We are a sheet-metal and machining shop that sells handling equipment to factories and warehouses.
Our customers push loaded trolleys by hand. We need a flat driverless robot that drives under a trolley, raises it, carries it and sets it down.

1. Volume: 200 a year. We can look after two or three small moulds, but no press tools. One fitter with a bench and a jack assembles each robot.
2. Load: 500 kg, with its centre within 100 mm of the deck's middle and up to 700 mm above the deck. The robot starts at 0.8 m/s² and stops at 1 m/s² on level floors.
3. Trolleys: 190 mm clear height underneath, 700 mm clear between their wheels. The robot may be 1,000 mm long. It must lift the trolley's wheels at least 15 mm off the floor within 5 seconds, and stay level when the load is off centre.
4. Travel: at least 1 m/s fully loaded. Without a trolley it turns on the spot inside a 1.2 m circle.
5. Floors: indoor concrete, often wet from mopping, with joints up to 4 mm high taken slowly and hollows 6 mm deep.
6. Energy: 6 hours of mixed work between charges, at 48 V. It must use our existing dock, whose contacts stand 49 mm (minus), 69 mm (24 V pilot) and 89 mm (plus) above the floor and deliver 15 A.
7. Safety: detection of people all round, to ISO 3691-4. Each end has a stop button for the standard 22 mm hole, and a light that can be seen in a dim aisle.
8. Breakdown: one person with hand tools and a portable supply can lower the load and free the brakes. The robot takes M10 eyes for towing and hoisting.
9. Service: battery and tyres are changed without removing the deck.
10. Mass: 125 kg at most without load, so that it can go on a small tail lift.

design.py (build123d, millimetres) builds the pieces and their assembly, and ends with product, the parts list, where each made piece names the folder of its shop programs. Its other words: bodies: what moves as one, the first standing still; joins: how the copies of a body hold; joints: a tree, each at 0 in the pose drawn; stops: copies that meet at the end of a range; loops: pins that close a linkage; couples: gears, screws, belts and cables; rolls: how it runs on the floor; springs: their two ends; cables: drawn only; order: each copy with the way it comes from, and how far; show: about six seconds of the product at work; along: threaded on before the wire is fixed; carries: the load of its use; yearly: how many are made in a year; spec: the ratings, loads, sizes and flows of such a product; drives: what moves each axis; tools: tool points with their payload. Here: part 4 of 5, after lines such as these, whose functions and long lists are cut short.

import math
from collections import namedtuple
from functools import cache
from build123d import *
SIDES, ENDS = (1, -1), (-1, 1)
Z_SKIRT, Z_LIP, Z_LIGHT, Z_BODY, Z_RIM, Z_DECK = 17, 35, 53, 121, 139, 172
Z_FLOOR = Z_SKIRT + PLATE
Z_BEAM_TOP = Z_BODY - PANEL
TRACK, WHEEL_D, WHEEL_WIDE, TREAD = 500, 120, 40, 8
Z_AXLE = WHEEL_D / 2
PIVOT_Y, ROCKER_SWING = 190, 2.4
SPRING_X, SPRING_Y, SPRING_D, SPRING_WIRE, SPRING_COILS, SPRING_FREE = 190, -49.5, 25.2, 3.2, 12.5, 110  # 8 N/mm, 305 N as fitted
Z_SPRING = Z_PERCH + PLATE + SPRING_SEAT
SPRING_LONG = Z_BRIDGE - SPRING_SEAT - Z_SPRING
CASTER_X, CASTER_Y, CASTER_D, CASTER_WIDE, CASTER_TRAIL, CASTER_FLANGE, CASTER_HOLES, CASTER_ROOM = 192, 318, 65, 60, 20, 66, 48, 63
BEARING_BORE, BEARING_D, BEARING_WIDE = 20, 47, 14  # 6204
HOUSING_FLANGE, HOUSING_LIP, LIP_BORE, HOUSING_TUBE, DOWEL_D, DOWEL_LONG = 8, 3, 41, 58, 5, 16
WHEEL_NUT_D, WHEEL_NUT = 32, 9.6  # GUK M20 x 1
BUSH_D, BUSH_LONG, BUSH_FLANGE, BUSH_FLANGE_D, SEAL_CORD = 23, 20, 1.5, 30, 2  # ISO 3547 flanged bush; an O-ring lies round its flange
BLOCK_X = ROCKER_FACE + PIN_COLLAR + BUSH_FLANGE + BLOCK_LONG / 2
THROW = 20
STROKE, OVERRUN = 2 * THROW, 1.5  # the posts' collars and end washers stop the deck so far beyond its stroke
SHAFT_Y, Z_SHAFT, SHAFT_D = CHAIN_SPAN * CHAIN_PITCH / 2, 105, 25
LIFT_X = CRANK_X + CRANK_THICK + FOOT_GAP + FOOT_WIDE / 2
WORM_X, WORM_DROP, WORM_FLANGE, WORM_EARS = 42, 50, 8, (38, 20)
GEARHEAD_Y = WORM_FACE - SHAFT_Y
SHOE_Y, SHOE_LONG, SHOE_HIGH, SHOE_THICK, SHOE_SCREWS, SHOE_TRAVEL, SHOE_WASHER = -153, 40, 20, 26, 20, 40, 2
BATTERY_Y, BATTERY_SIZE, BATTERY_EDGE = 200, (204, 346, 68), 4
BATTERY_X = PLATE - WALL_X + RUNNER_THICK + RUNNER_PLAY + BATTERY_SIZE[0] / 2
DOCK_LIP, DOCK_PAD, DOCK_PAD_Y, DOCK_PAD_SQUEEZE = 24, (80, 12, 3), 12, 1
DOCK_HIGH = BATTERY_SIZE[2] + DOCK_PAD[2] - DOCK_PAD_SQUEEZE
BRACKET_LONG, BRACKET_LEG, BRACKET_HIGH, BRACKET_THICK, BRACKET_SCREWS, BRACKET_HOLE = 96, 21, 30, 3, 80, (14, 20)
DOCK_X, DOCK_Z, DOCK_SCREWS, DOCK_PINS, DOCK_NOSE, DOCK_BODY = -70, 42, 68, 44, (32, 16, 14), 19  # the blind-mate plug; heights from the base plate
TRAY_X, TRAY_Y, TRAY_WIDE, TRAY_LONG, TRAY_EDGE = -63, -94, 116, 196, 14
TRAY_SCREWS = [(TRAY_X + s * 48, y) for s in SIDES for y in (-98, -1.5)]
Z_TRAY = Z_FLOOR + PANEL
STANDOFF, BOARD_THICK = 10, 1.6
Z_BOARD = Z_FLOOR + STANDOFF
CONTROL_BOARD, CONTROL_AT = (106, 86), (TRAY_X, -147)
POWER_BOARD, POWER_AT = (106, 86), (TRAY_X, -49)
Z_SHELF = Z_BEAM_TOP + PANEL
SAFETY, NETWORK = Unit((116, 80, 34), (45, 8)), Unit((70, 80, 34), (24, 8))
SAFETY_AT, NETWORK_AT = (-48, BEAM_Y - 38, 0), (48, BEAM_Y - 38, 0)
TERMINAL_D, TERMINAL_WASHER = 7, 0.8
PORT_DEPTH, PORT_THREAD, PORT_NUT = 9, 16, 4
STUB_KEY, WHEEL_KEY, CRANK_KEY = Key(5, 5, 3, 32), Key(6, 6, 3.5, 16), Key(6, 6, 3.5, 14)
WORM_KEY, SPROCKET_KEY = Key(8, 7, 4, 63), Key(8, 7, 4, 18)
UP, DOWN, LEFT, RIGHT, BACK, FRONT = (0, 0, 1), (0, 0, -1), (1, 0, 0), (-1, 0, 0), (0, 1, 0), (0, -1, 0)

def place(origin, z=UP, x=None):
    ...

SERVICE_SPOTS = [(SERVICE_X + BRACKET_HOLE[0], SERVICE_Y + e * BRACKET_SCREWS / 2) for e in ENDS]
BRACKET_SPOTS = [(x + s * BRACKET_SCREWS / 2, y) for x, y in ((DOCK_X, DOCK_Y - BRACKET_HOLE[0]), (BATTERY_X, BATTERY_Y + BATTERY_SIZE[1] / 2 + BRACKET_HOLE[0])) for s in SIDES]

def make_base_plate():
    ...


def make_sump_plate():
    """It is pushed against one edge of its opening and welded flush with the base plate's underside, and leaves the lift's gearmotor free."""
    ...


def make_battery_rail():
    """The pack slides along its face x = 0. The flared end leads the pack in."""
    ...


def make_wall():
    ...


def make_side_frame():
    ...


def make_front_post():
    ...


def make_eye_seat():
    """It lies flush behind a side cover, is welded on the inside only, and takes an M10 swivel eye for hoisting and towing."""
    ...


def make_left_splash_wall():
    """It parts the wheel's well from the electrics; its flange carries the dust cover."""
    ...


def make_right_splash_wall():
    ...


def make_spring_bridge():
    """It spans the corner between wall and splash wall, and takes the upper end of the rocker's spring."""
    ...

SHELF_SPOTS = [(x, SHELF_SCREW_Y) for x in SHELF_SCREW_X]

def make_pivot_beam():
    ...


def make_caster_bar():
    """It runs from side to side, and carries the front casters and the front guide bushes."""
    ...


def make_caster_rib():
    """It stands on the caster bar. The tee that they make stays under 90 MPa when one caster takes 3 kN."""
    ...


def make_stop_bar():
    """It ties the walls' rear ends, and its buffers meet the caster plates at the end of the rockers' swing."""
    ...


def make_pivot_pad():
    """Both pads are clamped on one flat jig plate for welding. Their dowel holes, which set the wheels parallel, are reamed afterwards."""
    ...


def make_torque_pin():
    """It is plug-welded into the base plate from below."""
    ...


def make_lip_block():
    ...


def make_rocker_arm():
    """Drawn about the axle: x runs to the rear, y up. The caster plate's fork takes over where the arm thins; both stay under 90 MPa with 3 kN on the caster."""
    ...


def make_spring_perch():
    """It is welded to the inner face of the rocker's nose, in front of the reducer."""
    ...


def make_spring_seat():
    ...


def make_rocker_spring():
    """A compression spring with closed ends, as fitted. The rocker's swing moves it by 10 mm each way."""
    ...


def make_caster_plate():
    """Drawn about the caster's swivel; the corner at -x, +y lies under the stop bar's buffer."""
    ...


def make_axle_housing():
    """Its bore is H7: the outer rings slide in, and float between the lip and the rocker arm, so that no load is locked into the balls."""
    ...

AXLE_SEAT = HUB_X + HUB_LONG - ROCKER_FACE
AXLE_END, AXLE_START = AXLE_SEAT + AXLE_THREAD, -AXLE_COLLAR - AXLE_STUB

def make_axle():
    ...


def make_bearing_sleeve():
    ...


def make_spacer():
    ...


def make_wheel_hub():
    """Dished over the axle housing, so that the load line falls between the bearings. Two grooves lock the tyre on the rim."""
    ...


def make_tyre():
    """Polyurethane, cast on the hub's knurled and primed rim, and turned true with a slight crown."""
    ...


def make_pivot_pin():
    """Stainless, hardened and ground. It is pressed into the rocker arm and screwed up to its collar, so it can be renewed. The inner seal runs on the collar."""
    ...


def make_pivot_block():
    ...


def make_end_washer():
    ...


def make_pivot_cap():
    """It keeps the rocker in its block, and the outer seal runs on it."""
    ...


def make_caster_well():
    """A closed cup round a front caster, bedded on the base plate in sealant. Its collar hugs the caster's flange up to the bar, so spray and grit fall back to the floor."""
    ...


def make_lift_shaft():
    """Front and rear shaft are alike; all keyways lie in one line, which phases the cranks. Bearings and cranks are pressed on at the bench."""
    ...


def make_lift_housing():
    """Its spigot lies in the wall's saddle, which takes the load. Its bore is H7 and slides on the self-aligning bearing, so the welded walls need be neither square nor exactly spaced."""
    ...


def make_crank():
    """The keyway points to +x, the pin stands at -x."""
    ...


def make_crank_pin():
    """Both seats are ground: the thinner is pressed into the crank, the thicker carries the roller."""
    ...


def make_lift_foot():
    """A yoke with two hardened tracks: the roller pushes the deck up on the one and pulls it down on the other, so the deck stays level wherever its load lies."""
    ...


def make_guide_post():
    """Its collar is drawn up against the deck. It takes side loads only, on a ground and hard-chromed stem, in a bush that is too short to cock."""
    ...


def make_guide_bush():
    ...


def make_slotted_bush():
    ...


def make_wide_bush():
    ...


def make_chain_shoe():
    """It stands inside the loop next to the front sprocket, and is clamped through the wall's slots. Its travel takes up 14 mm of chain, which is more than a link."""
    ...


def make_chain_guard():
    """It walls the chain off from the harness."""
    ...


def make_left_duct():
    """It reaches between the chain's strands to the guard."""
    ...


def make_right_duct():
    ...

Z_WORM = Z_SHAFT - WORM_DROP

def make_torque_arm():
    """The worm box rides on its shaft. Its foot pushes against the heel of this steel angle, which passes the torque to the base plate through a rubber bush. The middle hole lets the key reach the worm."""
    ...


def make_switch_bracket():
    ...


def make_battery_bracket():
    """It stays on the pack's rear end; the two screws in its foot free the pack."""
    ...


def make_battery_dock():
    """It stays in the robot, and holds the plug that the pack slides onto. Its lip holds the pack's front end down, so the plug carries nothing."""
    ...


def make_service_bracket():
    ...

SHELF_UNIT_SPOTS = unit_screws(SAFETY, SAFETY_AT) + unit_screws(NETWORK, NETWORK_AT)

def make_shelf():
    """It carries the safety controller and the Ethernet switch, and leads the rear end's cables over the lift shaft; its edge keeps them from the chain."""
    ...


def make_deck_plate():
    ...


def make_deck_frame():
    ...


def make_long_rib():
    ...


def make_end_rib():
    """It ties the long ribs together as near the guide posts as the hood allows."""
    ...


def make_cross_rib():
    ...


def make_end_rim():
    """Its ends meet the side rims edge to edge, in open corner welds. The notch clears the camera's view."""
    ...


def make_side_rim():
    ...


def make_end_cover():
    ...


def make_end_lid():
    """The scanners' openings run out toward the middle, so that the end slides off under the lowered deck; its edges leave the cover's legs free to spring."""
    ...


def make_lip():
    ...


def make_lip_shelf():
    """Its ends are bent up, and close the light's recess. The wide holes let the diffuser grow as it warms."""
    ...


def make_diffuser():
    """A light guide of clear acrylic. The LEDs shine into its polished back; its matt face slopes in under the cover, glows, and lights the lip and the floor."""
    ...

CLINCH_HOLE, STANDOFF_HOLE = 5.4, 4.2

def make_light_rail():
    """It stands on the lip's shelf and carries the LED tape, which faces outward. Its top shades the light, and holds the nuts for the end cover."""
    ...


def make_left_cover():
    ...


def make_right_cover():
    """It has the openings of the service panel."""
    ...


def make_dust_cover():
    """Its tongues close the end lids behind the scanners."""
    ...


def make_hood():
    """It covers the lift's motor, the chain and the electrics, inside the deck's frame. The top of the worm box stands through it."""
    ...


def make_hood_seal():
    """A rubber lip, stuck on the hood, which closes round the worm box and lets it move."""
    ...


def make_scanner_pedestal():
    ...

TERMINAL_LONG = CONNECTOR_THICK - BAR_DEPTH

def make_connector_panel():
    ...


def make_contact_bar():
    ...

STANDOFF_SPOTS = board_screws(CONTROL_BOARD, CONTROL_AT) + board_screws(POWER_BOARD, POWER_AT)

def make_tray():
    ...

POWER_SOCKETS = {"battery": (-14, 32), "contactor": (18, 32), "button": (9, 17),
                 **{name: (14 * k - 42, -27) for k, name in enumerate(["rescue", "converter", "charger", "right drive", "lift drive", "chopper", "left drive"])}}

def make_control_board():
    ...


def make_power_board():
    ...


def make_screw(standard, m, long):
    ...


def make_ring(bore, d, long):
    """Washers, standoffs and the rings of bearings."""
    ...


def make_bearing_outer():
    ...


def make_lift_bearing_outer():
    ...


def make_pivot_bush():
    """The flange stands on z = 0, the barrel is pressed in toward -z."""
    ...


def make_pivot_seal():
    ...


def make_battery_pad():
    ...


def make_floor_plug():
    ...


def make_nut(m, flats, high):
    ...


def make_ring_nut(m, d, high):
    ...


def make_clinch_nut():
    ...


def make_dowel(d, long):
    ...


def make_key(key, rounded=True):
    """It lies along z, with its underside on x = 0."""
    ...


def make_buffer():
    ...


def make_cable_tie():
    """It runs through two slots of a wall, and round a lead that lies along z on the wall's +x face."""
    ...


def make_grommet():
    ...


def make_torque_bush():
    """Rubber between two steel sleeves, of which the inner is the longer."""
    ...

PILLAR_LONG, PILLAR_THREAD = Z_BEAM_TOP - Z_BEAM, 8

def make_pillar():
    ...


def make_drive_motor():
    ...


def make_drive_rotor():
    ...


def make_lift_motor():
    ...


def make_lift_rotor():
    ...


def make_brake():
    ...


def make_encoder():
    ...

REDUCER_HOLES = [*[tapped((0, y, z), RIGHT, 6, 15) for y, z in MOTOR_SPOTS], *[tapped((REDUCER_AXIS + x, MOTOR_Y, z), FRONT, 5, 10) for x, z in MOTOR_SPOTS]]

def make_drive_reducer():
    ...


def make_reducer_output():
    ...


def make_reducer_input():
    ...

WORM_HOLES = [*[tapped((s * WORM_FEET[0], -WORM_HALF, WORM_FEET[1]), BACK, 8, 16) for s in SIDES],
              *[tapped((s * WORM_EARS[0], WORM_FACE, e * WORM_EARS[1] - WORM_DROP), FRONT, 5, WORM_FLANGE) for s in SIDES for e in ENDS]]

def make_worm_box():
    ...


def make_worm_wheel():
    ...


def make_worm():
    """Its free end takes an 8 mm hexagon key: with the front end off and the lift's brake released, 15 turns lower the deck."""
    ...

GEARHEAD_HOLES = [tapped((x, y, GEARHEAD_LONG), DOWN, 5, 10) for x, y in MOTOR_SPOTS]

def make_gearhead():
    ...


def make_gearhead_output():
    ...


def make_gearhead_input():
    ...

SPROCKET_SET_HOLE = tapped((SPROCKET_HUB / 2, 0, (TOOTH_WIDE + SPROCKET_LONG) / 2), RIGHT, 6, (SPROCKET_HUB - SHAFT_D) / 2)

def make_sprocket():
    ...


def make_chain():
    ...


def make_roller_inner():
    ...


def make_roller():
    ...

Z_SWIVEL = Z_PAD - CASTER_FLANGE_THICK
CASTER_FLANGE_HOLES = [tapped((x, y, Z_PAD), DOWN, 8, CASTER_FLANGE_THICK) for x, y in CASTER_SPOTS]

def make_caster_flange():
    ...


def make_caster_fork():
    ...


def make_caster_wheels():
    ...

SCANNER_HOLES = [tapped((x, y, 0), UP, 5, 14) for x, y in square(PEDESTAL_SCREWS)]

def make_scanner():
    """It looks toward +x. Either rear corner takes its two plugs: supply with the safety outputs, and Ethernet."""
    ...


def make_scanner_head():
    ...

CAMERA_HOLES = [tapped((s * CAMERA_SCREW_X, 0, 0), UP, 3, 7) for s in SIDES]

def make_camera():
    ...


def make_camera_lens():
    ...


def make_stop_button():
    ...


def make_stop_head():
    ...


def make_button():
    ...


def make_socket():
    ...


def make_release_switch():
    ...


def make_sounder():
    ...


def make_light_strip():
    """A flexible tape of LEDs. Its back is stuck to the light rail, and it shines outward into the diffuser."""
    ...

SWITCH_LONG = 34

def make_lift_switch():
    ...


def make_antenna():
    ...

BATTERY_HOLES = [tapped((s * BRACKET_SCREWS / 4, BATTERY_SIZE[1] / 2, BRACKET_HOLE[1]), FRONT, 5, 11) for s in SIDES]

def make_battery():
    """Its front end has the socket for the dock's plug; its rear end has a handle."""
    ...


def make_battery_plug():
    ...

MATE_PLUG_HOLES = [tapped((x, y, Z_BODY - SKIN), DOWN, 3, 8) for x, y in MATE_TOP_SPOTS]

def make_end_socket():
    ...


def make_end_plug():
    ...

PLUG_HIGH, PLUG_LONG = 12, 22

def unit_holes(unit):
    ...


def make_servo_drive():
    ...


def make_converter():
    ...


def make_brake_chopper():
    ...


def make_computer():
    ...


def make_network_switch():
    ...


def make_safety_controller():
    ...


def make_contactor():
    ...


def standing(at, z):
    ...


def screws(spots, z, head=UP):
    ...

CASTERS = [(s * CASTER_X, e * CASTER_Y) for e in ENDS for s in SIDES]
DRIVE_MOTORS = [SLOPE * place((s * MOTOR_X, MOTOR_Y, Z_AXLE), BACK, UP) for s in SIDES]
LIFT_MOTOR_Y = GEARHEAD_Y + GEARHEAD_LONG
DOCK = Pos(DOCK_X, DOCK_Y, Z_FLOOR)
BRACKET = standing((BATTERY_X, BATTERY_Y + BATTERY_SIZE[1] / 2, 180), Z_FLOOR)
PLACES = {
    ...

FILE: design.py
    "Shelf": [Pos(0, 0, Z_BEAM_TOP)],
    "Safety controller": [standing(SAFETY_AT, Z_SHELF)],
    "Network switch": [standing(NETWORK_AT, Z_SHELF)],
    "Unit screw": screws(SHELF_UNIT_SPOTS, Z_BEAM_TOP, DOWN),
    "Shelf screw": screws(SHELF_SPOTS, Z_SHELF),
    "Tray": [Pos(TRAY_X, TRAY_Y, Z_FLOOR)],
    "Standoff": screws(STANDOFF_SPOTS, Z_FLOOR),
    "Control board": [Pos(*CONTROL_AT, Z_BOARD)],
    "Power board": [Pos(*POWER_AT, Z_BOARD)],
    "Board screw": screws(STANDOFF_SPOTS, Z_BOARD + BOARD_THICK),
    "Tray screw": screws(TRAY_SCREWS, Z_TRAY),
    "Battery": [Pos(BATTERY_X, BATTERY_Y, Z_FLOOR)],
    "Battery dock": [DOCK],
    "Battery pad": [DOCK * place((0, DOCK_PAD_Y, DOCK_HIGH), DOWN, LEFT)],
    "Battery plug": [DOCK * Pos(0, -BRACKET_THICK, 0)],
    "Plug screw": [DOCK * place((s * DOCK_SCREWS / 2, -2 * BRACKET_THICK, DOCK_Z), FRONT) for s in SIDES],
    "Battery bracket": [BRACKET],
    "Battery screw": [BRACKET * place((s * BRACKET_SCREWS / 4, -BRACKET_THICK, BRACKET_HOLE[1]), FRONT) for s in SIDES],
    "Bracket screw": screws(BRACKET_SPOTS + SERVICE_SPOTS, Z_FLOOR + BRACKET_THICK),
}

# Screws go in with medium thread-locker, except those of the terminals, the boards and the plastic pieces.
SCREWS = {
    "Axle housing screw": ("ISO4762", 6, 35), "Motor screw": ("ISO4762", 5, 16), "Pivot screw": ("ISO4762", 6, 50), "End screw": ("ISO4762", 6, 12), "Caster screw": ("ISO4762", 8, 20),
    "Sprocket screw": ("ISO4026", 6, 8), "Shoe screw": ("ISO4762", 5, 25), "Lift housing screw": ("ISO4762", 5, 12), "Crank screw": ("ISO4026", 6, 6), "Worm box screw": ("ISO4762", 8, 20),
    "Gearhead screw": ("ISO4762", 5, 16), "Guard screw": ("ISO7380", 4, 6), "Switch bracket screw": ("ISO7380", 4, 6), "Foot screw": ("ISO10642", 6, 40), "Post screw": ("ISO10642", 8, 20),
    "Deck screw": ("ISO10642", 5, 12), "Duct screw": ("ISO7380", 4, 8), "Diffuser screw": ("ISO7380", 3, 8), "Lip screw": ("ISO7380", 4, 6), "Face screw": ("ISO7380", 4, 6),
    "Side screw": ("ISO7380", 4, 8), "Top screw": ("ISO7380", 3, 8), "Scanner screw": ("ISO10642", 5, 70), "Camera screw": ("ISO7380", 3, 6), "Terminal screw": ("ISO4762", 4, 16),
    "Panel screw": ("ISO10642", 4, 16), "Floor screw": ("ISO4762", 4, 8), "Unit screw": ("ISO7380", 4, 8), "Board screw": ("ISO4762", 3, 6), "Tray screw": ("ISO7380", 4, 6),
    "Battery screw": ("ISO7380", 5, 10), "Bracket screw": ("ISO7380", 5, 8), "Plug screw": ("ISO7380", 4, 6), "Shelf screw": ("ISO7380", 3, 8),
    "Spring seat screw": ("ISO7380", 5, 16), "Pivot cap screw": ("ISO4762", 6, 12), "Well screw": ("ISO7380", 4, 6), "Guide screw": ("ISO7380", 4, 10),
    "End socket screw": ("ISO7380", 4, 10), "End plug screw": ("ISO7380", 3, 8),
}


def copies(name, shape=None):
    shape = shape or make_screw(*SCREWS[name])
    return [spot * shape for spot in PLACES[name]]


if __name__ == "__main__":
    assembly = Compound(children=[
        *copies("Base plate", make_base_plate()),  # Base plate
        *copies("Wall", make_wall()),  # Wall
        *copies("Side frame", make_side_frame()),  # Side frame
        *copies("Front post", make_front_post()),  # Front post
        *copies("Left splash wall", make_left_splash_wall()),  # Left splash wall
        *copies("Right splash wall", make_right_splash_wall()),  # Right splash wall
        *copies("Sump plate", make_sump_plate()),  # Sump plate
        *copies("Battery rail", make_battery_rail()),  # Battery rail
        *copies("Spring bridge", make_spring_bridge()),  # Spring bridge
        *copies("Pivot beam", make_pivot_beam()),  # Pivot beam
        *copies("Caster bar", make_caster_bar()),  # Caster bar
        *copies("Caster rib", make_caster_rib()),  # Caster rib
        *copies("Stop bar", make_stop_bar()),  # Stop bar
        *copies("Eye seat", make_eye_seat()),  # Eye seat
        *copies("Torque pin", make_torque_pin()),  # Torque pin
        *copies("Pivot pad", make_pivot_pad()),  # Pivot pad
        *copies("Lip block", make_lip_block()),  # Lip block
        *copies("Grommet", make_grommet()),  # Grommet
        *copies("Buffer", make_buffer()),  # Buffer
        *copies("Left duct", make_left_duct()),  # Left duct
        *copies("Right duct", make_right_duct()),  # Right duct
        *copies("Duct screw"),  # Duct screw
        *copies("Cable tie", make_cable_tie()),  # Cable tie
        *copies("Rocker arm", make_rocker_arm()),  # Rocker arm
        *copies("Caster plate", make_caster_plate()),  # Caster plate
        *copies("Spring perch", make_spring_perch()),  # Spring perch
        *copies("Spring seat", make_spring_seat()),  # Spring seat
        *copies("Spring seat screw"),  # Spring seat screw
        *copies("Rocker spring", make_rocker_spring()),  # Rocker spring
        *copies("Axle housing", make_axle_housing()),  # Axle housing
        *copies("Dowel", make_dowel(DOWEL_D, DOWEL_LONG)),  # Dowel
        *copies("Axle housing screw"),  # Axle housing screw
        *copies("Axle bearing outer", make_bearing_outer()),  # Axle bearing outer
        *copies("Axle bearing inner", make_ring(BEARING_BORE, 28.6, BEARING_WIDE)),  # Axle bearing inner
        *copies("Bearing sleeve", make_bearing_sleeve()),  # Bearing sleeve
        *copies("Axle", make_axle()),  # Axle
        *copies("Stub key", make_key(STUB_KEY)),  # Stub key
        *copies("Wheel key", make_key(WHEEL_KEY)),  # Wheel key
        *copies("Spacer", make_spacer()),  # Spacer
        *copies("Wheel hub", make_wheel_hub()),  # Wheel hub
        *copies("Tyre", make_tyre()),  # Tyre
        *copies("Wheel nut", make_ring_nut(BEARING_BORE, WHEEL_NUT_D, WHEEL_NUT)),  # Wheel nut
        *copies("Drive reducer", make_drive_reducer()),  # Drive reducer
        *copies("Reducer output", make_reducer_output()),  # Reducer output
        *copies("Reducer input", make_reducer_input()),  # Reducer input
        *copies("Drive motor", make_drive_motor()),  # Drive motor
        *copies("Drive rotor", make_drive_rotor()),  # Drive rotor
        *copies("Drive brake", make_brake()),  # Drive brake
        *copies("Drive encoder", make_encoder()),  # Drive encoder
        *copies("Motor screw"),  # Motor screw
        *copies("Pivot pin", make_pivot_pin()),  # Pivot pin
        *copies("Pivot block", make_pivot_block()),  # Pivot block
        *copies("Pivot bush", make_pivot_bush()),  # Pivot bush
        *copies("Pivot seal", make_pivot_seal()),  # Pivot seal
        *copies("Pivot cap", make_pivot_cap()),  # Pivot cap
        *copies("Pivot cap screw"),  # Pivot cap screw
        *copies("Block dowel", make_dowel(DOWEL_D, DOWEL_LONG)),  # Block dowel
        *copies("Pivot screw"),  # Pivot screw
        *copies("End washer", make_end_washer()),  # End washer
        *copies("End screw"),  # End screw
        *copies("Caster flange", make_caster_flange()),  # Caster flange
        *copies("Caster fork", make_caster_fork()),  # Caster fork
        *copies("Caster wheels", make_caster_wheels()),  # Caster wheels
        *copies("Caster screw"),  # Caster screw
        *copies("Caster well", make_caster_well()),  # Caster well
        *copies("Well screw"),  # Well screw
        *copies("Floor plug", make_floor_plug()),  # Floor plug
        *copies("Lift shaft", make_lift_shaft()),  # Lift shaft
        *copies("Worm key", make_key(WORM_KEY)),  # Worm key
        *copies("Sprocket key", make_key(SPROCKET_KEY)),  # Sprocket key
        *copies("Sprocket", make_sprocket()),  # Sprocket
        *copies("Sprocket screw"),  # Sprocket screw
        *copies("Chain", make_chain()),  # Chain
        *copies("Chain shoe", make_chain_shoe()),  # Chain shoe
        *copies("Shoe washer", make_ring(5.3, 15, SHOE_WASHER)),  # Shoe washer
        *copies("Shoe screw"),  # Shoe screw
        *copies("Chain guard", make_chain_guard()),  # Chain guard
        *copies("Guard screw"),  # Guard screw
        *copies("Lift housing", make_lift_housing()),  # Lift housing
        *copies("Lift bearing outer", make_lift_bearing_outer()),  # Lift bearing outer
        *copies("Lift bearing inner", make_ring(BEARING_BORE, 28.6, BEARING_WIDE)),  # Lift bearing inner
        *copies("Lift housing screw"),  # Lift housing screw
        *copies("Crank key", make_key(CRANK_KEY, rounded=False)),  # Crank key
        *copies("Crank", make_crank()),  # Crank
        *copies("Crank screw"),  # Crank screw
        *copies("Crank pin", make_crank_pin()),  # Crank pin
        *copies("Roller inner", make_roller_inner()),  # Roller inner
        *copies("Roller", make_roller()),  # Roller
        *copies("Torque arm", make_torque_arm()),  # Torque arm
        *copies("Torque bush", make_torque_bush()),  # Torque bush
        *copies("Worm box", make_worm_box()),  # Worm box
        *copies("Worm wheel", make_worm_wheel()),  # Worm wheel
        *copies("Worm", make_worm()),  # Worm
        *copies("Worm box screw"),  # Worm box screw
        *copies("Gearhead", make_gearhead()),  # Gearhead
        *copies("Gearhead output", make_gearhead_output()),  # Gearhead output
        *copies("Gearhead input", make_gearhead_input()),  # Gearhead input
        *copies("Gearhead screw"),  # Gearhead screw
        *copies("Lift motor", make_lift_motor()),  # Lift motor
        *copies("Lift rotor", make_lift_rotor()),  # Lift rotor
        *copies("Lift brake", make_brake()),  # Lift brake
        *copies("Lift encoder", make_encoder()),  # Lift encoder
        *copies("Guide bush", make_guide_bush()),  # Guide bush
        *copies("Slotted bush", make_slotted_bush()),  # Slotted bush
        *copies("Wide bush", make_wide_bush()),  # Wide bush
        *copies("Guide screw"),  # Guide screw
        *copies("Switch bracket", make_switch_bracket()),  # Switch bracket
        *copies("Lift switch", make_lift_switch()),  # Lift switch
        *copies("Switch nut", make_nut(8, 13, 4)),  # Switch nut
        *copies("Switch bracket screw"),  # Switch bracket screw
        *copies("Deck frame", make_deck_frame()),  # Deck frame
        *copies("Long rib", make_long_rib()),  # Long rib
        *copies("End rib", make_end_rib()),  # End rib
        *copies("Cross rib", make_cross_rib()),  # Cross rib
        *copies("End rim", make_end_rim()),  # End rim
        *copies("Side rim", make_side_rim()),  # Side rim
        *copies("Lift foot", make_lift_foot()),  # Lift foot
        *copies("Foot screw"),  # Foot screw
        *copies("Guide post", make_guide_post()),  # Guide post
        *copies("Post screw"),  # Post screw
        *copies("Deck plate", make_deck_plate()),  # Deck plate
        *copies("Deck screw"),  # Deck screw
        *copies("Light rail", make_light_rail()),  # Light rail
        *copies("Rail nut", make_clinch_nut()),  # Rail nut
        *copies("Lip", make_lip()),  # Lip
        *copies("Lip shelf", make_lip_shelf()),  # Lip shelf
        *copies("Diffuser", make_diffuser()),  # Diffuser
        *copies("Diffuser screw"),  # Diffuser screw
        *copies("Light strip", make_light_strip()),  # Light strip
        *copies("Lip screw"),  # Lip screw
        *copies("End cover", make_end_cover()),  # End cover
        *copies("End lid", make_end_lid()),  # End lid
        *copies("Face screw"),  # Face screw
        *copies("Left cover", make_left_cover()),  # Left cover
        *copies("Right cover", make_right_cover()),  # Right cover
        *copies("Side screw"),  # Side screw
        *copies("Dust cover", make_dust_cover()),  # Dust cover
        *copies("Hood", make_hood()),  # Hood
        *copies("Hood seal", make_hood_seal()),  # Hood seal
        *copies("End socket", make_end_socket()),  # End socket
        *copies("End socket screw"),  # End socket screw
        *copies("End plug", make_end_plug()),  # End plug
        *copies("End plug screw"),  # End plug screw
        *copies("Pillar", make_pillar()),  # Pillar
        *copies("Top screw"),  # Top screw
        *copies("Scanner pedestal", make_scanner_pedestal()),  # Scanner pedestal
        *copies("Scanner", make_scanner()),  # Scanner
        *copies("Scanner head", make_scanner_head()),  # Scanner head
        *copies("Scanner screw"),  # Scanner screw
        *copies("Camera", make_camera()),  # Camera
        *copies("Camera lens", make_camera_lens()),  # Camera lens
        *copies("Camera screw"),  # Camera screw
        *copies("Stop button", make_stop_button()),  # Stop button
        *copies("Stop head", make_stop_head()),  # Stop head
        *copies("Stop nut", make_ring_nut(22, 28, 5)),  # Stop nut
        *copies("Antenna", make_antenna()),  # Antenna
        *copies("Connector panel", make_connector_panel()),  # Connector panel
        *copies("Contact bar", make_contact_bar()),  # Contact bar
        *copies("Terminal sleeve", make_ring(4.3, TERMINAL_D, TERMINAL_LONG)),  # Terminal sleeve
        *copies("Terminal washer", make_ring(4.3, 9, TERMINAL_WASHER)),  # Terminal washer
        *copies("Terminal screw"),  # Terminal screw
        *copies("Power button", make_button()),  # Power button
        *copies("Service socket", make_socket()),  # Service socket
        *copies("Panel screw"),  # Panel screw
        *copies("Service bracket", make_service_bracket()),  # Service bracket
        *copies("Release switch", make_release_switch()),  # Release switch
        *copies("Reset button", make_button()),  # Reset button
        *copies("Rescue socket", make_socket()),  # Rescue socket
        *copies("Sounder", make_sounder()),  # Sounder
        *copies("Port nut", make_ring_nut(PORT_THREAD, 22, PORT_NUT)),  # Port nut
        *copies("Servo drive", make_servo_drive()),  # Servo drive
        *copies("Converter", make_converter()),  # Converter
        *copies("Brake chopper", make_brake_chopper()),  # Brake chopper
        *copies("Network switch", make_network_switch()),  # Network switch
        *copies("Contactor", make_contactor()),  # Contactor
        *copies("Floor screw"),  # Floor screw
        *copies("Tray", make_tray()),  # Tray
        *copies("Computer", make_computer()),  # Computer
        *copies("Safety controller", make_safety_controller()),  # Safety controller
        *copies("Unit screw"),  # Unit screw
        *copies("Shelf", make_shelf()),  # Shelf
        *copies("Shelf screw"),  # Shelf screw
        *copies("Standoff", make_ring(3, STANDOFF_HOLE, STANDOFF)),  # Standoff
        *copies("Control board", make_control_board()),  # Control board
        *copies("Power board", make_power_board()),  # Power board
        *copies("Board screw"),  # Board screw
        *copies("Tray screw"),  # Tray screw
        *copies("Battery", make_battery()),  # Battery
        *copies("Battery dock", make_battery_dock()),  # Battery dock
        *copies("Battery pad", make_battery_pad()),  # Battery pad
        *copies("Battery plug", make_battery_plug()),  # Battery plug
        *copies("Plug screw"),  # Plug screw
        *copies("Battery bracket", make_battery_bracket()),  # Battery bracket
        *copies("Battery screw"),  # Battery screw
        *copies("Bracket screw"),  # Bracket screw
    ])


# ================================================================ the product
def one(name, *numbers):
    return [f"{name}-{n}" for n in numbers]


def every(*names):
    return [f"{name}-{n + 1}" for name in names for n in range(len(PLACES[name]))]


def share(k, parts, *names):
    """Of each piece's copies, dealt into so many equal parts, the k-th."""
    return [f"{name}-{n + 1}" for name in names for n in range(len(PLACES[name])) if n * parts // len(PLACES[name]) == k]


def pairs(first, second, how):
    """Joins each copy of the first piece to the copy of the second that it belongs to."""
    a, b = len(PLACES[first]), len(PLACES[second])
    return [[f"{first}-{n * a // max(a, b) + 1}", f"{second}-{n * b // max(a, b) + 1}", how] for n in range(max(a, b))]


def made(name, material, finish, **more):
    return {name: {"folder": name.lower().replace(" ", "_"), "material": material, "finish": finish, **more}}


def bought(name, sold_as, finish, grams, material="steel", **more):
    return {name: {"bought": sold_as, "finish": finish, "material": material, "grams": grams, **more}}


def inside(holes):
    return [{"male": False, "d": h.d, "pitch": h.pitch, "from": list(h.at), "to": list(Vector(h.at) + Vector(h.along) * h.thread)} for h in holes if h.thread]


def thread(male, d, pitch, z0, z1):
    return [{"male": male, "d": d, "pitch": pitch, "from": [0, 0, z0], "to": [0, 0, z1]}]


def put(what, way, travel):
    return {"put": [what] if isinstance(what, str) else what, "from": list(way), "travel": travel}


def bring(what, *path):
    return {"put": [what] if isinstance(what, str) else what, "path": [list(move) for move in path]}


def begin(*what):
    return {"put": list(what)}


def group(name, *steps):
    return {"group": name, "steps": list(steps)}


S235, S355, DC01, SHEET, BAR, C45 = "mild steel S235", "structural steel S355", "steel DC01", "aluminium 5052-H32", "aluminium 6061-T6", "steel C45"
BLACK, FRAME_GREY, DECK_GREY = "#17181b paint", "#3b3f45 paint", "#5c5e63 paint"
DRIVE_SERVO = "servo motor 48 V 400 W 1.27 Nm 3000 rpm, 60 flange, with 24 V spring brake and two-channel safety encoder"
LIFT_SERVO = "servo motor 48 V 200 W 0.64 Nm 3000 rpm, 4500 at most, 60 flange, with 24 V spring brake and encoder"
DRIVE_RATIO, WORM_RATIO, GEARHEAD_RATIO = 15, 30, 15
DRIVE_GEARING = f"right-angle planetary reducer {DRIVE_RATIO}:1, 25 Nm, 45 Nm peak, hollow output 16, lip seals"
WORM_GEARING, PLANET_GEARING = f"worm gearbox size 50 (NMRV pattern), {WORM_RATIO}:1, 140 Nm behind a primary gearbox, 200 Nm peak, hollow output 25", f"two-stage planetary gearbox {GEARHEAD_RATIO}:1, 60 frame"
LIFT_BEARING, MATE_UNIT = "self-aligning ball bearing BE20 with steel aligning ring, 20 x 55 x 16, sealed", "drawer connector, 12 contacts, 30 V 2 A"
CASTER_UNIT, ROLLER_UNIT = "twin-wheel swivel castor 65 x 60, 400 kg, polyurethane", "needle track roller NATR 12 PP"
SCANNER_UNIT, CAMERA_UNIT = "safety laser scanner 270 degrees with Ethernet, 24 V 6 W", "USB camera 5 V 1 W"
STOP_UNIT = "emergency stop button 22 mm, two break contacts, 24 V 2 A"

PIECES = {
    **made("Base plate", S235, FRAME_GREY), **made("Wall", S235, FRAME_GREY), **made("Side frame", S235, FRAME_GREY), **made("Front post", S235, FRAME_GREY),
    **made("Left splash wall", S235, FRAME_GREY), **made("Right splash wall", S235, FRAME_GREY), **made("Pivot beam", S355, FRAME_GREY), **made("Pivot pad", S355, FRAME_GREY),
    **made("Caster bar", S355, FRAME_GREY), **made("Caster rib", S355, FRAME_GREY), **made("Stop bar", S355, FRAME_GREY),
    **made("Lip block", S235, FRAME_GREY), **made("Eye seat", S235, FRAME_GREY), **made("Torque pin", S235, FRAME_GREY),
    **made("Sump plate", DC01, FRAME_GREY), **made("Battery rail", S235, FRAME_GREY), **made("Spring bridge", S235, FRAME_GREY),
    **made("Spring perch", S355, "zinc steel"), **made("Spring seat", "acetal (POM)", "white plastic"), **made("Rocker spring", "spring steel", "zinc steel"), **made("Caster well", "PP", "black plastic"),
    **made("Rocker arm", S355, "zinc steel"), **made("Caster plate", S355, "zinc steel"), **made("Axle housing", BAR, "aluminium"),

    **made("Axle", C45, "blackened steel", threads=thread(True, BEARING_BORE, 1, AXLE_END, AXLE_SEAT - 1)),
    **made("Bearing sleeve", "free-cutting steel 11SMnPb30", "blackened steel"), **made("Spacer", "free-cutting steel 11SMnPb30", "blackened steel"),
    **made("Wheel hub", C45, "blackened steel"), **made("Tyre", "TPU", "#b8742a plastic"),  # TPU stands for cast polyurethane of 93 Shore A
    **made("Pivot pin", "stainless steel 420", "steel"), **made("Pivot block", BAR, "aluminium"), **made("Pivot cap", "stainless steel 304", "steel"), **made("End washer", S235, "zinc steel"),
    **made("Lift shaft", C45, "blackened steel"), **made("Lift housing", BAR, "aluminium"), **made("Crank", C45, "blackened steel"), **made("Crank pin", "alloy steel 42CrMo4", "blackened steel"),
    **made("Lift foot", "case-hardening steel 16MnCr5", "blackened steel"), **made("Guide post", "alloy steel 42CrMo4", "chrome"),
    **made("Guide bush", "acetal (POM)", "white plastic"), **made("Slotted bush", "acetal (POM)", "white plastic"), **made("Wide bush", "acetal (POM)", "white plastic"),
    **made("Chain shoe", "acetal (POM)", "white plastic"), **made("Switch bracket", DC01, "zinc steel"), **made("Torque arm", S235, "zinc steel"),
    **made("Chain guard", DC01, "zinc steel"), **made("Left duct", "PA12", "black plastic"), **made("Right duct", "PA12", "black plastic"),
    **made("Deck frame", SHEET, BLACK), **made("Long rib", BAR, BLACK), **made("End rib", BAR, BLACK), **made("Cross rib", BAR, BLACK),
    **made("End rim", SHEET, BLACK), **made("Side rim", SHEET, BLACK), **made("Deck plate", SHEET, DECK_GREY),
    **made("End cover", DC01, BLACK), **made("End lid", DC01, BLACK), **made("Lip", DC01, BLACK), **made("Lip shelf", DC01, BLACK), **made("Left cover", DC01, BLACK), **made("Right cover", DC01, BLACK),
    **made("Diffuser", "acrylic", "#ff78f2 plastic"),
    **made("Light rail", DC01, BLACK), **made("Shelf", SHEET, "aluminium"), **made("Dust cover", SHEET, BLACK), **made("Hood", SHEET, BLACK), **made("Hood seal", "rubber EPDM", "black rubber"),
    **made("Scanner pedestal", BAR, "aluminium"),
    **made("Connector panel", "acetal (POM)", "black plastic"), **made("Contact bar", "copper", "silver"), **made("Tray", SHEET, "aluminium"),
    **made("Battery bracket", S235, "zinc steel"), **made("Battery dock", S235, "zinc steel"), **made("Service bracket", S235, BLACK),
    **made("Control board", "FR4", "green plastic"), **made("Power board", "FR4", "green plastic"),

    **{name: {"bought": f"{standard} M{m}x{long}", "finish": "blackened steel"} for name, (standard, m, long) in SCREWS.items()},
    **{name: {"bought": "BEARING 6204"} for name in ("Axle bearing outer", "Axle bearing inner")},
    **bought("Lift bearing outer", LIFT_BEARING, "steel", 150), **bought("Lift bearing inner", LIFT_BEARING, "steel", 35),
    **bought("Pivot bush", "self-lubricating flanged bush ISO 3547, PTFE on bronze, 20 x 23 x 21.5", "bronze", 22, "bronze"),
    "Pivot seal": {"bought": f"ORING {BUSH_FLANGE_D}x{SEAL_CORD}", "material": "rubber NBR", "finish": "black rubber"},
    **bought("Floor plug", "blanking grommet for a 30 hole in 5 mm plate", "black rubber", 4, "rubber"),
    **bought("Battery pad", "self-adhesive cellular rubber pad 80 x 12 x 3 with a slip film", "black rubber", 1, "foam"),
    **bought("End socket", f"floating socket of a {MATE_UNIT}", "black plastic", 20, "plastic"), **bought("End plug", f"plug of a {MATE_UNIT}", "black plastic", 25, "plastic", threads=inside(MATE_PLUG_HOLES)),
    **{name: {"bought": f"ISO2338 {DOWEL_D}x{DOWEL_LONG}"} for name in ("Dowel", "Block dowel")},
    "Terminal washer": {"bought": "ISO7089 M4"}, "Switch nut": {"bought": "ISO4035 M8x1"}, "Rail nut": {"bought": "CLINCH M4"}, "Standoff": {"bought": f"STANDOFF M3x{STANDOFF}"},
    **{name: {"bought": f"parallel key DIN 6885 {key.wide}x{key.high}x{key.long}", "finish": "steel", "material": "steel"}
       for name, key in (("Stub key", STUB_KEY), ("Wheel key", WHEEL_KEY), ("Crank key", CRANK_KEY), ("Worm key", WORM_KEY), ("Sprocket key", SPROCKET_KEY))},
    **bought("Shoe washer", "heavy washer DIN 7349 M5", "zinc steel", 2),
    **bought("Wheel nut", "self-locking shaft nut GUK M20x1", "zinc steel", 30, threads=thread(False, BEARING_BORE, 1, 0, WHEEL_NUT)),
    **bought("Terminal sleeve", "brass spacer 7 x 4.3 x 10", "brass", 2, "brass"),
    **bought("Cable tie", "cable tie 3.6 x 100", "white plastic", 0.3, "PA6", flexible=True),
    **bought("Buffer", "self-adhesive buffer pad 26 x 15 x 5, polyurethane 95 Shore A", "#b8742a plastic", 2, "polyurethane"),
    **bought("Grommet", "grommet for a 26 hole in 3 mm plate", "black rubber", 2, "rubber"),
    **bought("Torque bush", "rubber-metal bush 16 x 32 x 17, 3 kN radial", "zinc steel", 35),
    **bought("Pillar", "hexagon pillar M3 x 25, male and female", "zinc steel", 5, threads=thread(True, 3, 0.5, 0, -PILLAR_THREAD) + thread(False, 3, 0.5, PILLAR_LONG, PILLAR_LONG - PILLAR_THREAD)),
    **bought("Drive motor", DRIVE_SERVO, "black paint", 850), **bought("Drive rotor", DRIVE_SERVO, "steel", 400),
    **bought("Drive brake", DRIVE_SERVO, "dark grey paint", 350), **bought("Drive encoder", DRIVE_SERVO, "red plastic", 60, "plastic"),
    **bought("Lift motor", LIFT_SERVO, "black paint", 600), **bought("Lift rotor", LIFT_SERVO, "steel", 300),
    **bought("Lift brake", LIFT_SERVO, "dark grey paint", 350), **bought("Lift encoder", LIFT_SERVO, "red plastic", 60, "plastic"),
    **bought("Drive reducer", DRIVE_GEARING, "aluminium", 1250, "aluminium", threads=inside(REDUCER_HOLES)), **bought("Reducer output", DRIVE_GEARING, "steel", 240), **bought("Reducer input", DRIVE_GEARING, "steel", 170),
    **bought("Worm box", WORM_GEARING, "#2f5f9e paint", 2250, "aluminium", threads=inside(WORM_HOLES)), **bought("Worm wheel", WORM_GEARING, "bronze", 980, "bronze"), **bought("Worm", WORM_GEARING, "steel", 270),
    **bought("Gearhead", PLANET_GEARING, "aluminium", 780, "aluminium", threads=inside(GEARHEAD_HOLES)), **bought("Gearhead output", PLANET_GEARING, "steel", 140), **bought("Gearhead input", PLANET_GEARING, "steel", 110),
    **bought("Sprocket", "sprocket 08B-1, 16 teeth, hardened, hub 50 faced to 20, bore 25, keyway in line with a gap", "steel", 280, threads=inside([SPROCKET_SET_HOLE])),
    **bought("Chain", "roller chain ISO 606 08B-1, 86 links", "blackened steel", 750),
    **bought("Roller inner", ROLLER_UNIT, "steel", 20), **bought("Roller", ROLLER_UNIT, "steel", 48),
    **bought("Caster flange", CASTER_UNIT, "zinc steel", 310, threads=inside(CASTER_FLANGE_HOLES)), **bought("Caster fork", CASTER_UNIT, "zinc steel", 260), **bought("Caster wheels", CASTER_UNIT, "#b8742a plastic", 580, "polyurethane"),
    **bought("Scanner", SCANNER_UNIT, "#d9b200 paint", 600, "aluminium", threads=inside(SCANNER_HOLES)), **bought("Scanner head", SCANNER_UNIT, "#232b3a plastic", 200, "plastic"),
    **bought("Camera", CAMERA_UNIT, "black plastic", 40, "aluminium", threads=inside(CAMERA_HOLES)), **bought("Camera lens", CAMERA_UNIT, "#39465e plastic", 2, "glass"),
    **bought("Stop button", STOP_UNIT, "#e0b410 plastic", 25, "plastic", threads=thread(True, 22, 1.5, 0, -14)), **bought("Stop head", STOP_UNIT, "#d0202a plastic", 8, "plastic"),
    **bought("Stop nut", "ring nut M22x1.5", "black plastic", 2, "plastic", threads=thread(False, 22, 1.5, 0, 5)),
    **{name: piece for name, sold_as, grams, material in (
        ("Power button", "latching push button 16 mm, three poles, 60 V 1 A", 15, "aluminium"), ("Reset button", "push button 16 mm, 24 V 1 A", 15, "aluminium"), ("Service socket", "M12 Ethernet panel socket", 20, "brass"),
        ("Release switch", "key switch 16 mm, wheels - off - lift, four poles, 24 V 2 A", 25, "brass"), ("Rescue socket", "M12 L-coded panel socket, 4 poles, 63 V 12 A", 20, "brass"),
        ("Sounder", "piezo sounder 16 mm, 85 dB, 24 V 20 mA", 10, "plastic"))
       for piece in bought(name, sold_as, "black plastic", grams, material, threads=thread(True, PORT_THREAD, 1, 0, -16)).values()},
    **bought("Port nut", "ring nut M16x1", "steel", 4, "brass", threads=thread(False, PORT_THREAD, 1, 0, PORT_NUT)),
    **bought("Light strip", "RGB LED tape 24 V 8 W", "white plastic", 20, "plastic"),
    **bought("Lift switch", "inductive proximity switch M8, range 2 mm, PNP, 24 V 10 mA", "steel", 15, threads=thread(True, 8, 1, 0, -SWITCH_LONG)),
    **bought("Antenna", "adhesive Wi-Fi puck antenna", "black plastic", 12, "plastic"),
    **bought("Battery", "LiFePO4 battery pack 48 V 20 Ah with protection board that wakes on charge, enable input, fuse and thermistors", "#2a5fa8 paint", 10000, "aluminium", threads=inside(BATTERY_HOLES)),
    **bought("Battery plug", "floating blind-mate plug, 2 x 75 A and 6 signal contacts", "black plastic", 60, "plastic"),
    **bought("Servo drive", "servo drive 48 V 15 A, 35 A peak, CAN, safe torque off, encoder feed-through, brake output with its own supply terminals and a release input", "dark grey paint", 320, "aluminium"),
    **bought("Converter", "DC-DC converter 48 V to 24 V 240 W", "aluminium", 220, "aluminium"),
    **bought("Brake chopper", "shunt regulator with 3.3 ohm brake resistor, on at 56.5 V, 1 kJ a pulse, 30 W mean", "aluminium", 260, "aluminium"),
    **bought("Network switch", "Ethernet switch, 8 ports, 24 V 4 W", "grey paint", 240, "aluminium", threads=inside(unit_holes(NETWORK))),
    **bought("Computer", "fanless computer with Wi-Fi radio, 24 V 25 W", "black paint", 650, "aluminium"),
    **bought("Safety controller", "two-channel safety controller with speed monitor for two encoders and a two-pole 2 A brake output, 24 V 6 W", "#d9b200 plastic", 320, "plastic", threads=inside(unit_holes(SAFETY))),
    **bought("Contactor", "DC contactor 48 V 50 A, coil 24 V 3 W with suppressor", "black plastic", 130, "plastic"),
}

SIDE_NAMES, CORNER_NAMES, END_NAMES = ("left", "right"), ("front left", "front right", "rear left", "rear right"), ("front", "rear")
BODIES = {
    "frame": ["Base plate-1"],
    "deck": every("Deck frame", "Long rib", "End rib", "Cross rib", "End rim", "Side rim", "Lift foot", "Foot screw", "Guide post", "Post screw", "Deck plate", "Deck screw") + one("End washer", 3, 4, 5, 6) + one("End screw", 3, 4, 5, 6),
    "lift worm": every("Worm", "Gearhead output"),
    "lift rotor": every("Lift rotor", "Gearhead input"),
}
JOINTS, STOPS, COUPLES, DRIVES, SPRINGS = [], [], [], [], []


def hinge(name, on, at, axis, **more):
    JOINTS.append({"name": name, "type": "hinge", "on": on, "moves": name, "at": list(at), "axis": list(axis), **more})


for k, (side, s) in enumerate(zip(SIDE_NAMES, SIDES)):
    n, rocker, wheel, spinner = k + 1, f"{side} rocker", f"{side} wheel", f"{side} rotor"
    BODIES[rocker] = share(k, 2, "Rocker arm", "Caster plate", "Axle housing", "Dowel", "Axle housing screw", "Axle bearing outer", "Drive reducer", "Drive motor", "Drive brake", "Drive encoder", "Pivot pin") \
        + share(k, 2, "Spring perch", "Pivot cap", "Pivot cap screw") + share(2 * k, 4, "Spring seat", "Spring seat screw") + share(k, 3, "Motor screw") + share(k + 2, 4, "Caster flange", "Caster screw") + one("End washer", n) + one("End screw", n)
    BODIES[wheel] = share(k, 2, "Axle", "Stub key", "Wheel key", "Axle bearing inner", "Bearing sleeve", "Wheel hub", "Tyre", "Wheel nut", "Reducer output") + one("Spacer", n)
    BODIES[spinner] = share(k, 2, "Drive rotor", "Reducer input")
    hinge(rocker, "frame", (s * BLOCK_X, PIVOT_Y, Z_AXLE), LEFT, range=[-ROCKER_SWING, ROCKER_SWING])
    hinge(wheel, rocker, (s * TRACK / 2, 0, Z_AXLE), LEFT)
    hinge(spinner, rocker, DRIVE_MOTORS[k].position, DRIVE_MOTORS[k].z_axis.direction)
    STOPS += [{"joint": rocker, "at": e * ROCKER_SWING, "between": [f"{piece}-{n}", buffer]} for e, piece, buffer in zip(ENDS, ("Rocker arm", "Caster plate"), share(k, 2, "Buffer"))]
    SPRINGS.append({"copy": f"Rocker spring-{n}", "from": [rocker, [s * SPRING_X, SPRING_Y, Z_SPRING]], "to": ["frame", [s * SPRING_X, SPRING_Y, Z_SPRING + SPRING_LONG]]})
    COUPLES.append({"follows": spinner, "drive": wheel, "ratio": s * DRIVE_RATIO, "between": [f"Reducer input-{n}", f"Reducer output-{n}"], "unit": True})
    DRIVES.append({"joint": wheel, "by": [f"Drive motor-{n}", f"Drive rotor-{n}"], "rated": 17, "peak": 36, "speed": 1200, "brake": True})  # 0.127 N m/A x 22 A x 15 x 0.88

for k, (corner, (x, y)) in enumerate(zip(CORNER_NAMES, CASTERS)):
    BODIES[f"{corner} swivel"], BODIES[f"{corner} caster"] = one("Caster fork", k + 1), one("Caster wheels", k + 1)
    hinge(f"{corner} swivel", "frame" if y < 0 else f"{SIDE_NAMES[k % 2]} rocker", (x, y, Z_SWIVEL), UP)
    hinge(f"{corner} caster", f"{corner} swivel", (x, y + CASTER_TRAIL, CASTER_D / 2), LEFT)

for k, (end, e) in enumerate(zip(END_NAMES, ENDS)):
    shaft = f"{end} lift shaft"
    BODIES[shaft] = share(k, 2, "Lift shaft", "Sprocket key", "Sprocket", "Sprocket screw", "Lift bearing inner", "Crank key", "Crank", "Crank screw", "Crank pin", "Roller inner") + share(k + 1, 3, "Spacer")
    hinge(shaft, "frame", (0, e * SHAFT_Y, Z_SHAFT), LEFT, **({"range": [0, 180]} if e < 0 else {}))
    for j, s in enumerate(SIDES):
        roller = f"{CORNER_NAMES[2 * k + j]} roller"
        BODIES[roller] = one("Roller", 2 * k + j + 1)
        hinge(roller, shaft, (s * LIFT_X, e * SHAFT_Y, Z_SHAFT - THROW), LEFT)
BODIES["front lift shaft"] += every("Worm key", "Worm wheel")
hinge("lift worm", "frame", (WORM_X, GEARHEAD_Y, Z_WORM), BACK)
hinge("lift rotor", "frame", (WORM_X, LIFT_MOTOR_Y, Z_WORM), BACK)
JOINTS.append({"name": "deck", "type": "slide", "on": "frame", "moves": "deck", "at": [0, 0, Z_RIM], "axis": list(UP), "range": [0, STROKE]})
LOOPS = [{"between": ["deck", "front left roller"], "type": "slot", "along": list(BACK), "at": [LIFT_X, -SHAFT_Y, Z_SHAFT - THROW], "axis": list(LEFT)}]
COUPLES += [{"follows": "rear lift shaft", "drive": "front lift shaft", "between": ["Sprocket-2", "Sprocket-1"], "belt": "Chain-1"},
            {"follows": "lift worm", "drive": "front lift shaft", "ratio": WORM_RATIO, "between": ["Worm-1", "Worm wheel-1"], "unit": True},
            {"follows": "lift rotor", "drive": "lift worm", "ratio": GEARHEAD_RATIO, "between": ["Gearhead input-1", "Gearhead output-1"], "unit": True}]
DRIVES.append({"joint": "front lift shaft", "by": ["Lift motor-1", "Lift rotor-1"], "rated": 140, "peak": 200, "speed": 45, "brake": True})  # 200 W x 0.56 at 3375 rpm; the worm box bears no more

JOINS = [
    # MAG welds of the frame and the rockers
    *[j for piece in ("Wall", "Side frame", "Front post", "Lip block", "Left splash wall", "Right splash wall", "Torque pin", "Sump plate", "Battery rail") for j in pairs(piece, "Base plate", "weld")],
    *[j for piece in ("Pivot beam", "Caster bar", "Stop bar") for j in pairs(piece, "Wall", "weld")], ["Left splash wall-1", "Wall-1", "weld"], ["Right splash wall-1", "Wall-2", "weld"],
    *pairs("Pivot beam", "Side frame", "weld"), *pairs("Pivot pad", "Pivot beam", "weld"), *pairs("Pivot pad", "Side frame", "weld"),
    *pairs("Caster rib", "Caster bar", "weld"), *pairs("Caster bar", "Front post", "weld"), *[[a, b, "weld"] for a, b in zip(every("Eye seat"), every("Front post", "Side frame"))],
    *pairs("Caster plate", "Rocker arm", "weld"), *pairs("Spring perch", "Rocker arm", "weld"),
    *pairs("Spring bridge", "Wall", "weld"), ["Spring bridge-1", "Left splash wall-1", "weld"], ["Spring bridge-2", "Right splash wall-1", "weld"],
    # TIG stitch welds of the deck and the covers, dressed flush where they show
    *[j for piece in ("Long rib", "End rib", "Cross rib", "End rim", "Side rim") for j in pairs(piece, "Deck frame", "weld")],
    *[[a, b, "weld"] for first, second in (("End rib", "Long rib"), ("End rim", "Side rim")) for a in every(first) for b in every(second)],
    *[[rib, f"Long rib-{k % 2 + 1}", "weld"] for k, rib in enumerate(every("Cross rib"))],
    *pairs("End lid", "End cover", "weld"), *pairs("Lip shelf", "Lip", "weld"), *pairs("Light rail", "Lip shelf", "weld"),
    *pairs("Axle bearing inner", "Axle", "press"), *pairs("Pivot pin", "Rocker arm", "press"), *pairs("Lift bearing inner", "Lift shaft", "press"),
    *pairs("Dowel", "Rocker arm", "press"), *pairs("Pivot bush", "Pivot block", "press"), *pairs("Block dowel", "Pivot pad", "press"), *pairs("Torque bush", "Torque arm", "press"),
    *pairs("Crank pin", "Crank", "press"), *pairs("Roller inner", "Crank pin", "press"), *pairs("Rail nut", "Light rail", "press"), *pairs("Standoff", "Tray", "press"),
    *pairs("Tyre", "Wheel hub", "overmould"), *pairs("Light strip", "Light rail", "glue"), *pairs("Antenna", "Dust cover", "glue"), *pairs("Hood seal", "Hood", "glue"), *pairs("Battery pad", "Battery dock", "glue"),
    *[[a, b, "glue"] for a, b in zip(every("Buffer"), ["Pivot pad-1", "Stop bar-1", "Pivot pad-2", "Stop bar-1"])],
    *pairs("Cable tie", "Wall", "tie"),
]


def drive_module(k):
    """Builds one rocker with its drive, pivot and caster on the bench, and raises it into the frame on a jack, which compresses the spring. The wheel goes on last, from the side, the way it is changed."""
    side, n, out, inward = SIDE_NAMES[k], k + 1, (SIDES[k], 0, 0), (-SIDES[k], 0, 0)
    own, along = lambda *names: share(k, 2, *names), DRIVE_MOTORS[k].z_axis.direction
    inner, outer = ([f"Axle bearing outer-{m}", f"Axle bearing inner-{m}"] for m in (2 * k + 1, 2 * k + 2))
    return [
        group(f"{side} rocker weldment", begin(*own("Rocker arm")), put(own("Caster plate"), BACK, 120), put(own("Spring perch"), inward, 30)),
        group(f"{side} hub unit", begin(*own("Axle housing")), put(outer, inward, 60), put(own("Bearing sleeve"), inward, 50), put(inner, inward, 30), put(own("Axle"), inward, 90), put(own("Stub key"), UP, 60)),
        group(f"{side} wheel", begin(*own("Wheel hub")), {"put": own("Tyre"), "in_place": "poured"}),
        group(f"{side} pivot", begin(*own("Pivot block")), put(own("Pivot bush")[0], inward, 30), put(own("Pivot bush")[1], out, 30),
              put(own("Pivot seal")[0], inward, 10), put(own("Pivot seal")[1], out, 10)),
        group(f"{side} gearmotor", begin(*own("Drive reducer", "Reducer output", "Reducer input")), put(own("Drive motor", "Drive rotor", "Drive brake", "Drive encoder"), along, 40), put(share(k, 3, "Motor screw"), along, 150)),
        group(f"{side} drive module", begin(f"@{side} rocker weldment"), put(own("Pivot pin"), out, 30), put(one("End washer", n), inward, 20), put(one("End screw", n), inward, 30),
              put(own("Spring seat")[0], UP, 80), put(own("Spring seat screw")[0], DOWN, 30), put(own("Dowel"), out, 30), put(f"@{side} hub unit", out, 80),
              put(f"@{side} gearmotor", inward, 80), put(own("Axle housing screw"), out, 80),
              put(one("Spacer", n), out, 40), put(own("Wheel key"), UP, 60),
              put(f"@{side} pivot", out, 90), put(own("Pivot cap"), out, 20), put(own("Pivot cap screw"), out, 30), put(own("Rocker spring"), UP, 80),
              put(share(k + 2, 4, "Caster flange", "Caster fork", "Caster wheels"), DOWN, 100), put(share(k + 2, 4, "Caster screw"), UP, 40)),
        put(own("Spring seat")[1], DOWN, 120), put(own("Spring seat screw")[1], UP, 30),
        put(f"@{side} drive module", DOWN, 120), put(own("Pivot screw"), DOWN, 80), put(f"@{side} wheel", out, 100), put(own("Wheel nut"), out, 50),
    ]


def lift_shaft(k):
    """Builds one shaft whole on the bench, where an arbor press drives bearings and cranks on by their inner rings and hubs, and lowers it into the walls' saddles."""
    end, own = END_NAMES[k], lambda *names: share(k, 2, *names)
    bench = [begin(*own("Lift shaft")), put(own("Sprocket key"), UP, 20), put(own("Sprocket"), LEFT, 80), put(own("Sprocket screw"), UP, 20)]
    bench += [put("Worm key-1", UP, 20), put("@lift drive", RIGHT, 280)] if k == 0 else []
    cranks, in_frame = [], []
    for j, s in enumerate(SIDES):
        c, out = 2 * k + j, (s, 0, 0)
        corner, here = CORNER_NAMES[c], lambda *names: share(c, 4, *names)
        cranks.append(group(f"{corner} crank", begin(*here("Crank")), put(here("Roller inner", "Roller"), out, 30), put(here("Crank pin"), out, 50)))
        bench += [put(here("Lift bearing outer", "Lift bearing inner"), out, 50), put(here("Lift housing"), out, 50), put(one("Spacer", c + 3), out, 30), put(here("Crank key"), UP, 60),
                  put(f"@{corner} crank", out, 30), put(here("Crank screw"), UP, 60)]
        in_frame += [put(here("Lift housing screw"), out, 200), bring(here("Lift foot"), (20 * s, 0, 0), (0, 0, 100))]
    return [*cranks, group(f"{end} shaft", *bench), put(f"@{end} shaft", UP, 150), *in_frame]


def end_unit(k):
    """Lip, light and cover make one unit, which slides on under the lowered deck. Its drawer connector mates as it goes home, so eight screws alone free it."""
    end, out, inward, own = END_NAMES[k], (0, ENDS[k], 0), (0, -ENDS[k], 0), lambda *names: share(k, 2, *names)
    return [
        group(f"{end} rail", begin(*own("Light rail")), put(own("Rail nut"), inward, 60)),
        group(f"{end} cover", begin(*own("End cover")), put(own("End lid"), UP, 10), put(own("Camera", "Camera lens"), UP, 30), put(own("Camera screw"), DOWN, 120),
              put(own("End plug"), DOWN, 120), put(own("End plug screw"), UP, 20),
              put(own("Stop button", "Stop head"), out, 60), put(own("Stop nut"), inward, 170)),
        group(f"{end} end", begin(*own("Lip")), put(own("Lip shelf"), UP, 10), put(f"@{end} rail", UP, 40), put(own("Light strip"), out, 60), put(own("Diffuser"), out, 120), put(own("Diffuser screw"), DOWN, 30),
              put(f"@{end} cover", UP, 110), put(own("Face screw"), out, 20)),
        put(f"@{end} end", out, 170), put(own("Lip screw"), out, 20),
    ]


ORDER = [
    begin("Base plate-1"), put("Sump plate-1", DOWN, 20), put(every("Battery rail"), UP, 30), put(every("Wall", "Side frame", "Front post", "Lip block", "Torque pin"), UP, 140),
    put(every("Left splash wall", "Right splash wall"), UP, 140), put(every("Spring bridge"), UP, 40),
    group("pivot beam", begin("Pivot beam-1"), put(every("Pivot pad"), DOWN, 20)), put("@pivot beam", UP, 80),
    group("caster bar", begin("Caster bar-1"), put("Caster rib-1", UP, 20)), put("@caster bar", UP, 80), put("Stop bar-1", UP, 80),
    put(one("Eye seat", 1, 3), LEFT, 30), put(one("Eye seat", 2, 4), RIGHT, 30),
    bring(every("Caster well"), (0, 148, 0), (0, 0, 120)), put(every("Well screw"), UP, 140),
    put("End socket-1", FRONT, 100), put("End socket-2", BACK, 100), put(share(0, 2, "End socket screw"), FRONT, 100), put(share(1, 2, "End socket screw"), BACK, 100),
    put(every("Guide bush", "Slotted bush", "Wide bush"), UP, 60), put(every("Guide screw"), UP, 60), put(every("Buffer", "Block dowel"), DOWN, 100), put(every("Grommet"), BACK, 600),
    *[put(share(c, 4, "Caster flange", "Caster fork", "Caster wheels"), DOWN, 100) for c in (0, 1)], put(share(0, 2, "Caster screw"), UP, 80),
    put(every("Servo drive", "Contactor"), UP, 140), put(every("Computer", "Converter", "Brake chopper"), FRONT, 160), put(every("Floor screw"), UP, 140),
    group("boards", begin("Tray-1"), put(every("Standoff"), DOWN, 20), put(every("Control board", "Power board"), UP, 60), put(every("Board screw"), UP, 60)),
    put("@boards", UP, 140), put(every("Tray screw"), UP, 140),
    group("dock", begin("Battery dock-1"), put("Battery pad-1", BACK, 30), put("Battery plug-1", FRONT, 50), put(every("Plug screw"), FRONT, 40)), put("@dock", UP, 140), put(one("Bracket screw", 1, 2), UP, 140),
    group("torque arm", begin("Torque arm-1"), put("Torque bush-1", DOWN, 30)), bring("@torque arm", (0, 0, 20), (0, 35, 0), (0, 0, 150)),
    bring("End washer-7", (0, 0, 5), (0, 7, 0), (0, 0, 140)), put("End screw-7", UP, 140),
    group("lift drive", begin(*every("Worm box", "Worm wheel", "Worm")),
          put(every("Gearhead", "Gearhead output", "Gearhead input"), BACK, 60), put(every("Gearhead screw"), BACK, 80),
          put(every("Lift motor", "Lift rotor", "Lift brake", "Lift encoder"), BACK, 40), put(share(2, 3, "Motor screw"), BACK, 150)),
    *lift_shaft(0), put(every("Worm box screw"), FRONT, 160),
    put("Chain shoe-1", UP, 80), put(every("Shoe washer"), LEFT, 200), put(every("Shoe screw"), LEFT, 200),
    *lift_shaft(1), {"put": ["Chain-1"], "in_place": "wound"},  # laid on with all cranks down, and closed by its connecting link
    put("Chain guard-1", UP, 150), put(every("Guard screw"), UP, 140),
    put("Left duct-1", LEFT, 240), put("Right duct-1", RIGHT, 240), put(share(0, 2, "Duct screw"), LEFT, 200), put(share(1, 2, "Duct screw"), RIGHT, 200),
    group("shelf", begin("Shelf-1"), put(every("Safety controller", "Network switch"), UP, 40), put(every("Unit screw"), DOWN, 20)), put("@shelf", UP, 60), put(every("Shelf screw"), UP, 60),
    *drive_module(0), *drive_module(1), {"put": every("Cable tie"), "in_place": "tied"},
    group("lift switches", begin("Switch bracket-1"), put(every("Lift switch"), BACK, 40), put(one("Switch nut", 1, 2), FRONT, 30), put(one("Switch nut", 3, 4), BACK, 30)),
    bring("@lift switches", (0, 12, 0), (0, 0, 120)), put(every("Switch bracket screw"), UP, 140),
    group("connector", begin("Connector panel-1"), put(every("Contact bar", "Power button", "Service socket"), LEFT, 50),
          *[put(every(f"Terminal {part}"), RIGHT, 30) for part in ("sleeve", "washer", "screw")]),
    put("@connector", LEFT, 60), put(every("Panel screw"), DOWN, 30),
    group("service panel", begin("Service bracket-1"), put(every("Release switch", "Reset button", "Rescue socket", "Sounder"), RIGHT, 40), put(every("Port nut"), LEFT, 40)),
    put("@service panel", UP, 120), put(one("Bracket screw", 5, 6), UP, 140),
    put(every("Scanner pedestal"), UP, 150), *[put(share(c, 4, "Scanner", "Scanner head"), UP, 120) for c in range(4)], put(every("Scanner screw"), DOWN, 80),
    put(every("Pillar"), UP, 60), put(every("Dust cover"), UP, 60), put("Hood-1", UP, 60), put(every("Hood seal", "Top screw", "Antenna"), UP, 60),
    group("deck", begin("Deck frame-1"), put(every("Long rib"), DOWN, 30), put(every("End rib", "Cross rib"), DOWN, 30), put("End rim-1", FRONT, 60), put("End rim-2", BACK, 60),
          put("Side rim-1", LEFT, 20), put("Side rim-2", RIGHT, 20), put(every("Guide post"), DOWN, 40), put(every("Post screw"), UP, 60)),
    put("@deck", UP, 150), put(every("Foot screw"), UP, 60), put(one("End washer", 3, 4, 5, 6), DOWN, 50), put(one("End screw", 3, 4, 5, 6), DOWN, 60), put(every("Floor plug"), DOWN, 20),
    put("Deck plate-1", UP, 20), put(every("Deck screw"), UP, 20),
    # The battery and the ends go in last, with the deck down: the way that the battery is changed.
    group("battery", begin("Battery-1"), put("Battery bracket-1", BACK, 30), put(every("Battery screw"), BACK, 30)),
    put("@battery", BACK, 440), bring(one("Bracket screw", 3, 4), (0, 0, 12), (0, 80, 0)),
    *end_unit(0), *end_unit(1),
    put("Left cover-1", LEFT, 40), put("Right cover-1", RIGHT, 40), put(share(0, 2, "Side screw"), LEFT, 20), put(share(1, 2, "Side screw"), RIGHT, 20),
]


# ================================================================ harness
Lead = namedtuple("Lead", "at way tail", defaults=((),))  # tail: the slack length that goes on from this tie on the frame to a rocker
CABLE_BEND = 3.6  # radius, in diameters
XT60_PIN, XT30_PIN = 3.6, 2.5  # from the middle of a plug
BATTERY_PIN = POWER_AT[0] + POWER_SOCKETS["battery"][0] - DOCK_X  # the dock's power wires stand in line with their socket
PLUS, MINUS, POWER, MOTOR, SIGNAL, SAFE, DATA = "red rubber", "black rubber", "black rubber", "orange rubber", "grey rubber", "yellow rubber", "green rubber"


def lead(name, copy, spot, way=UP):
    """Where a cable leaves a copy, and which way; both are given in the piece's coordinates."""
    at, ahead = [(PLACES[name][copy - 1] * Pos(*p)).position for p in (spot, Vector(spot) + Vector(way))]
    return Lead(at, ahead - at)


def top_plug(name, unit, sockets):
    return lambda socket, copy=1: lead(name, copy, (*sockets[socket][:2], unit.size[2] + PLUG_HIGH))
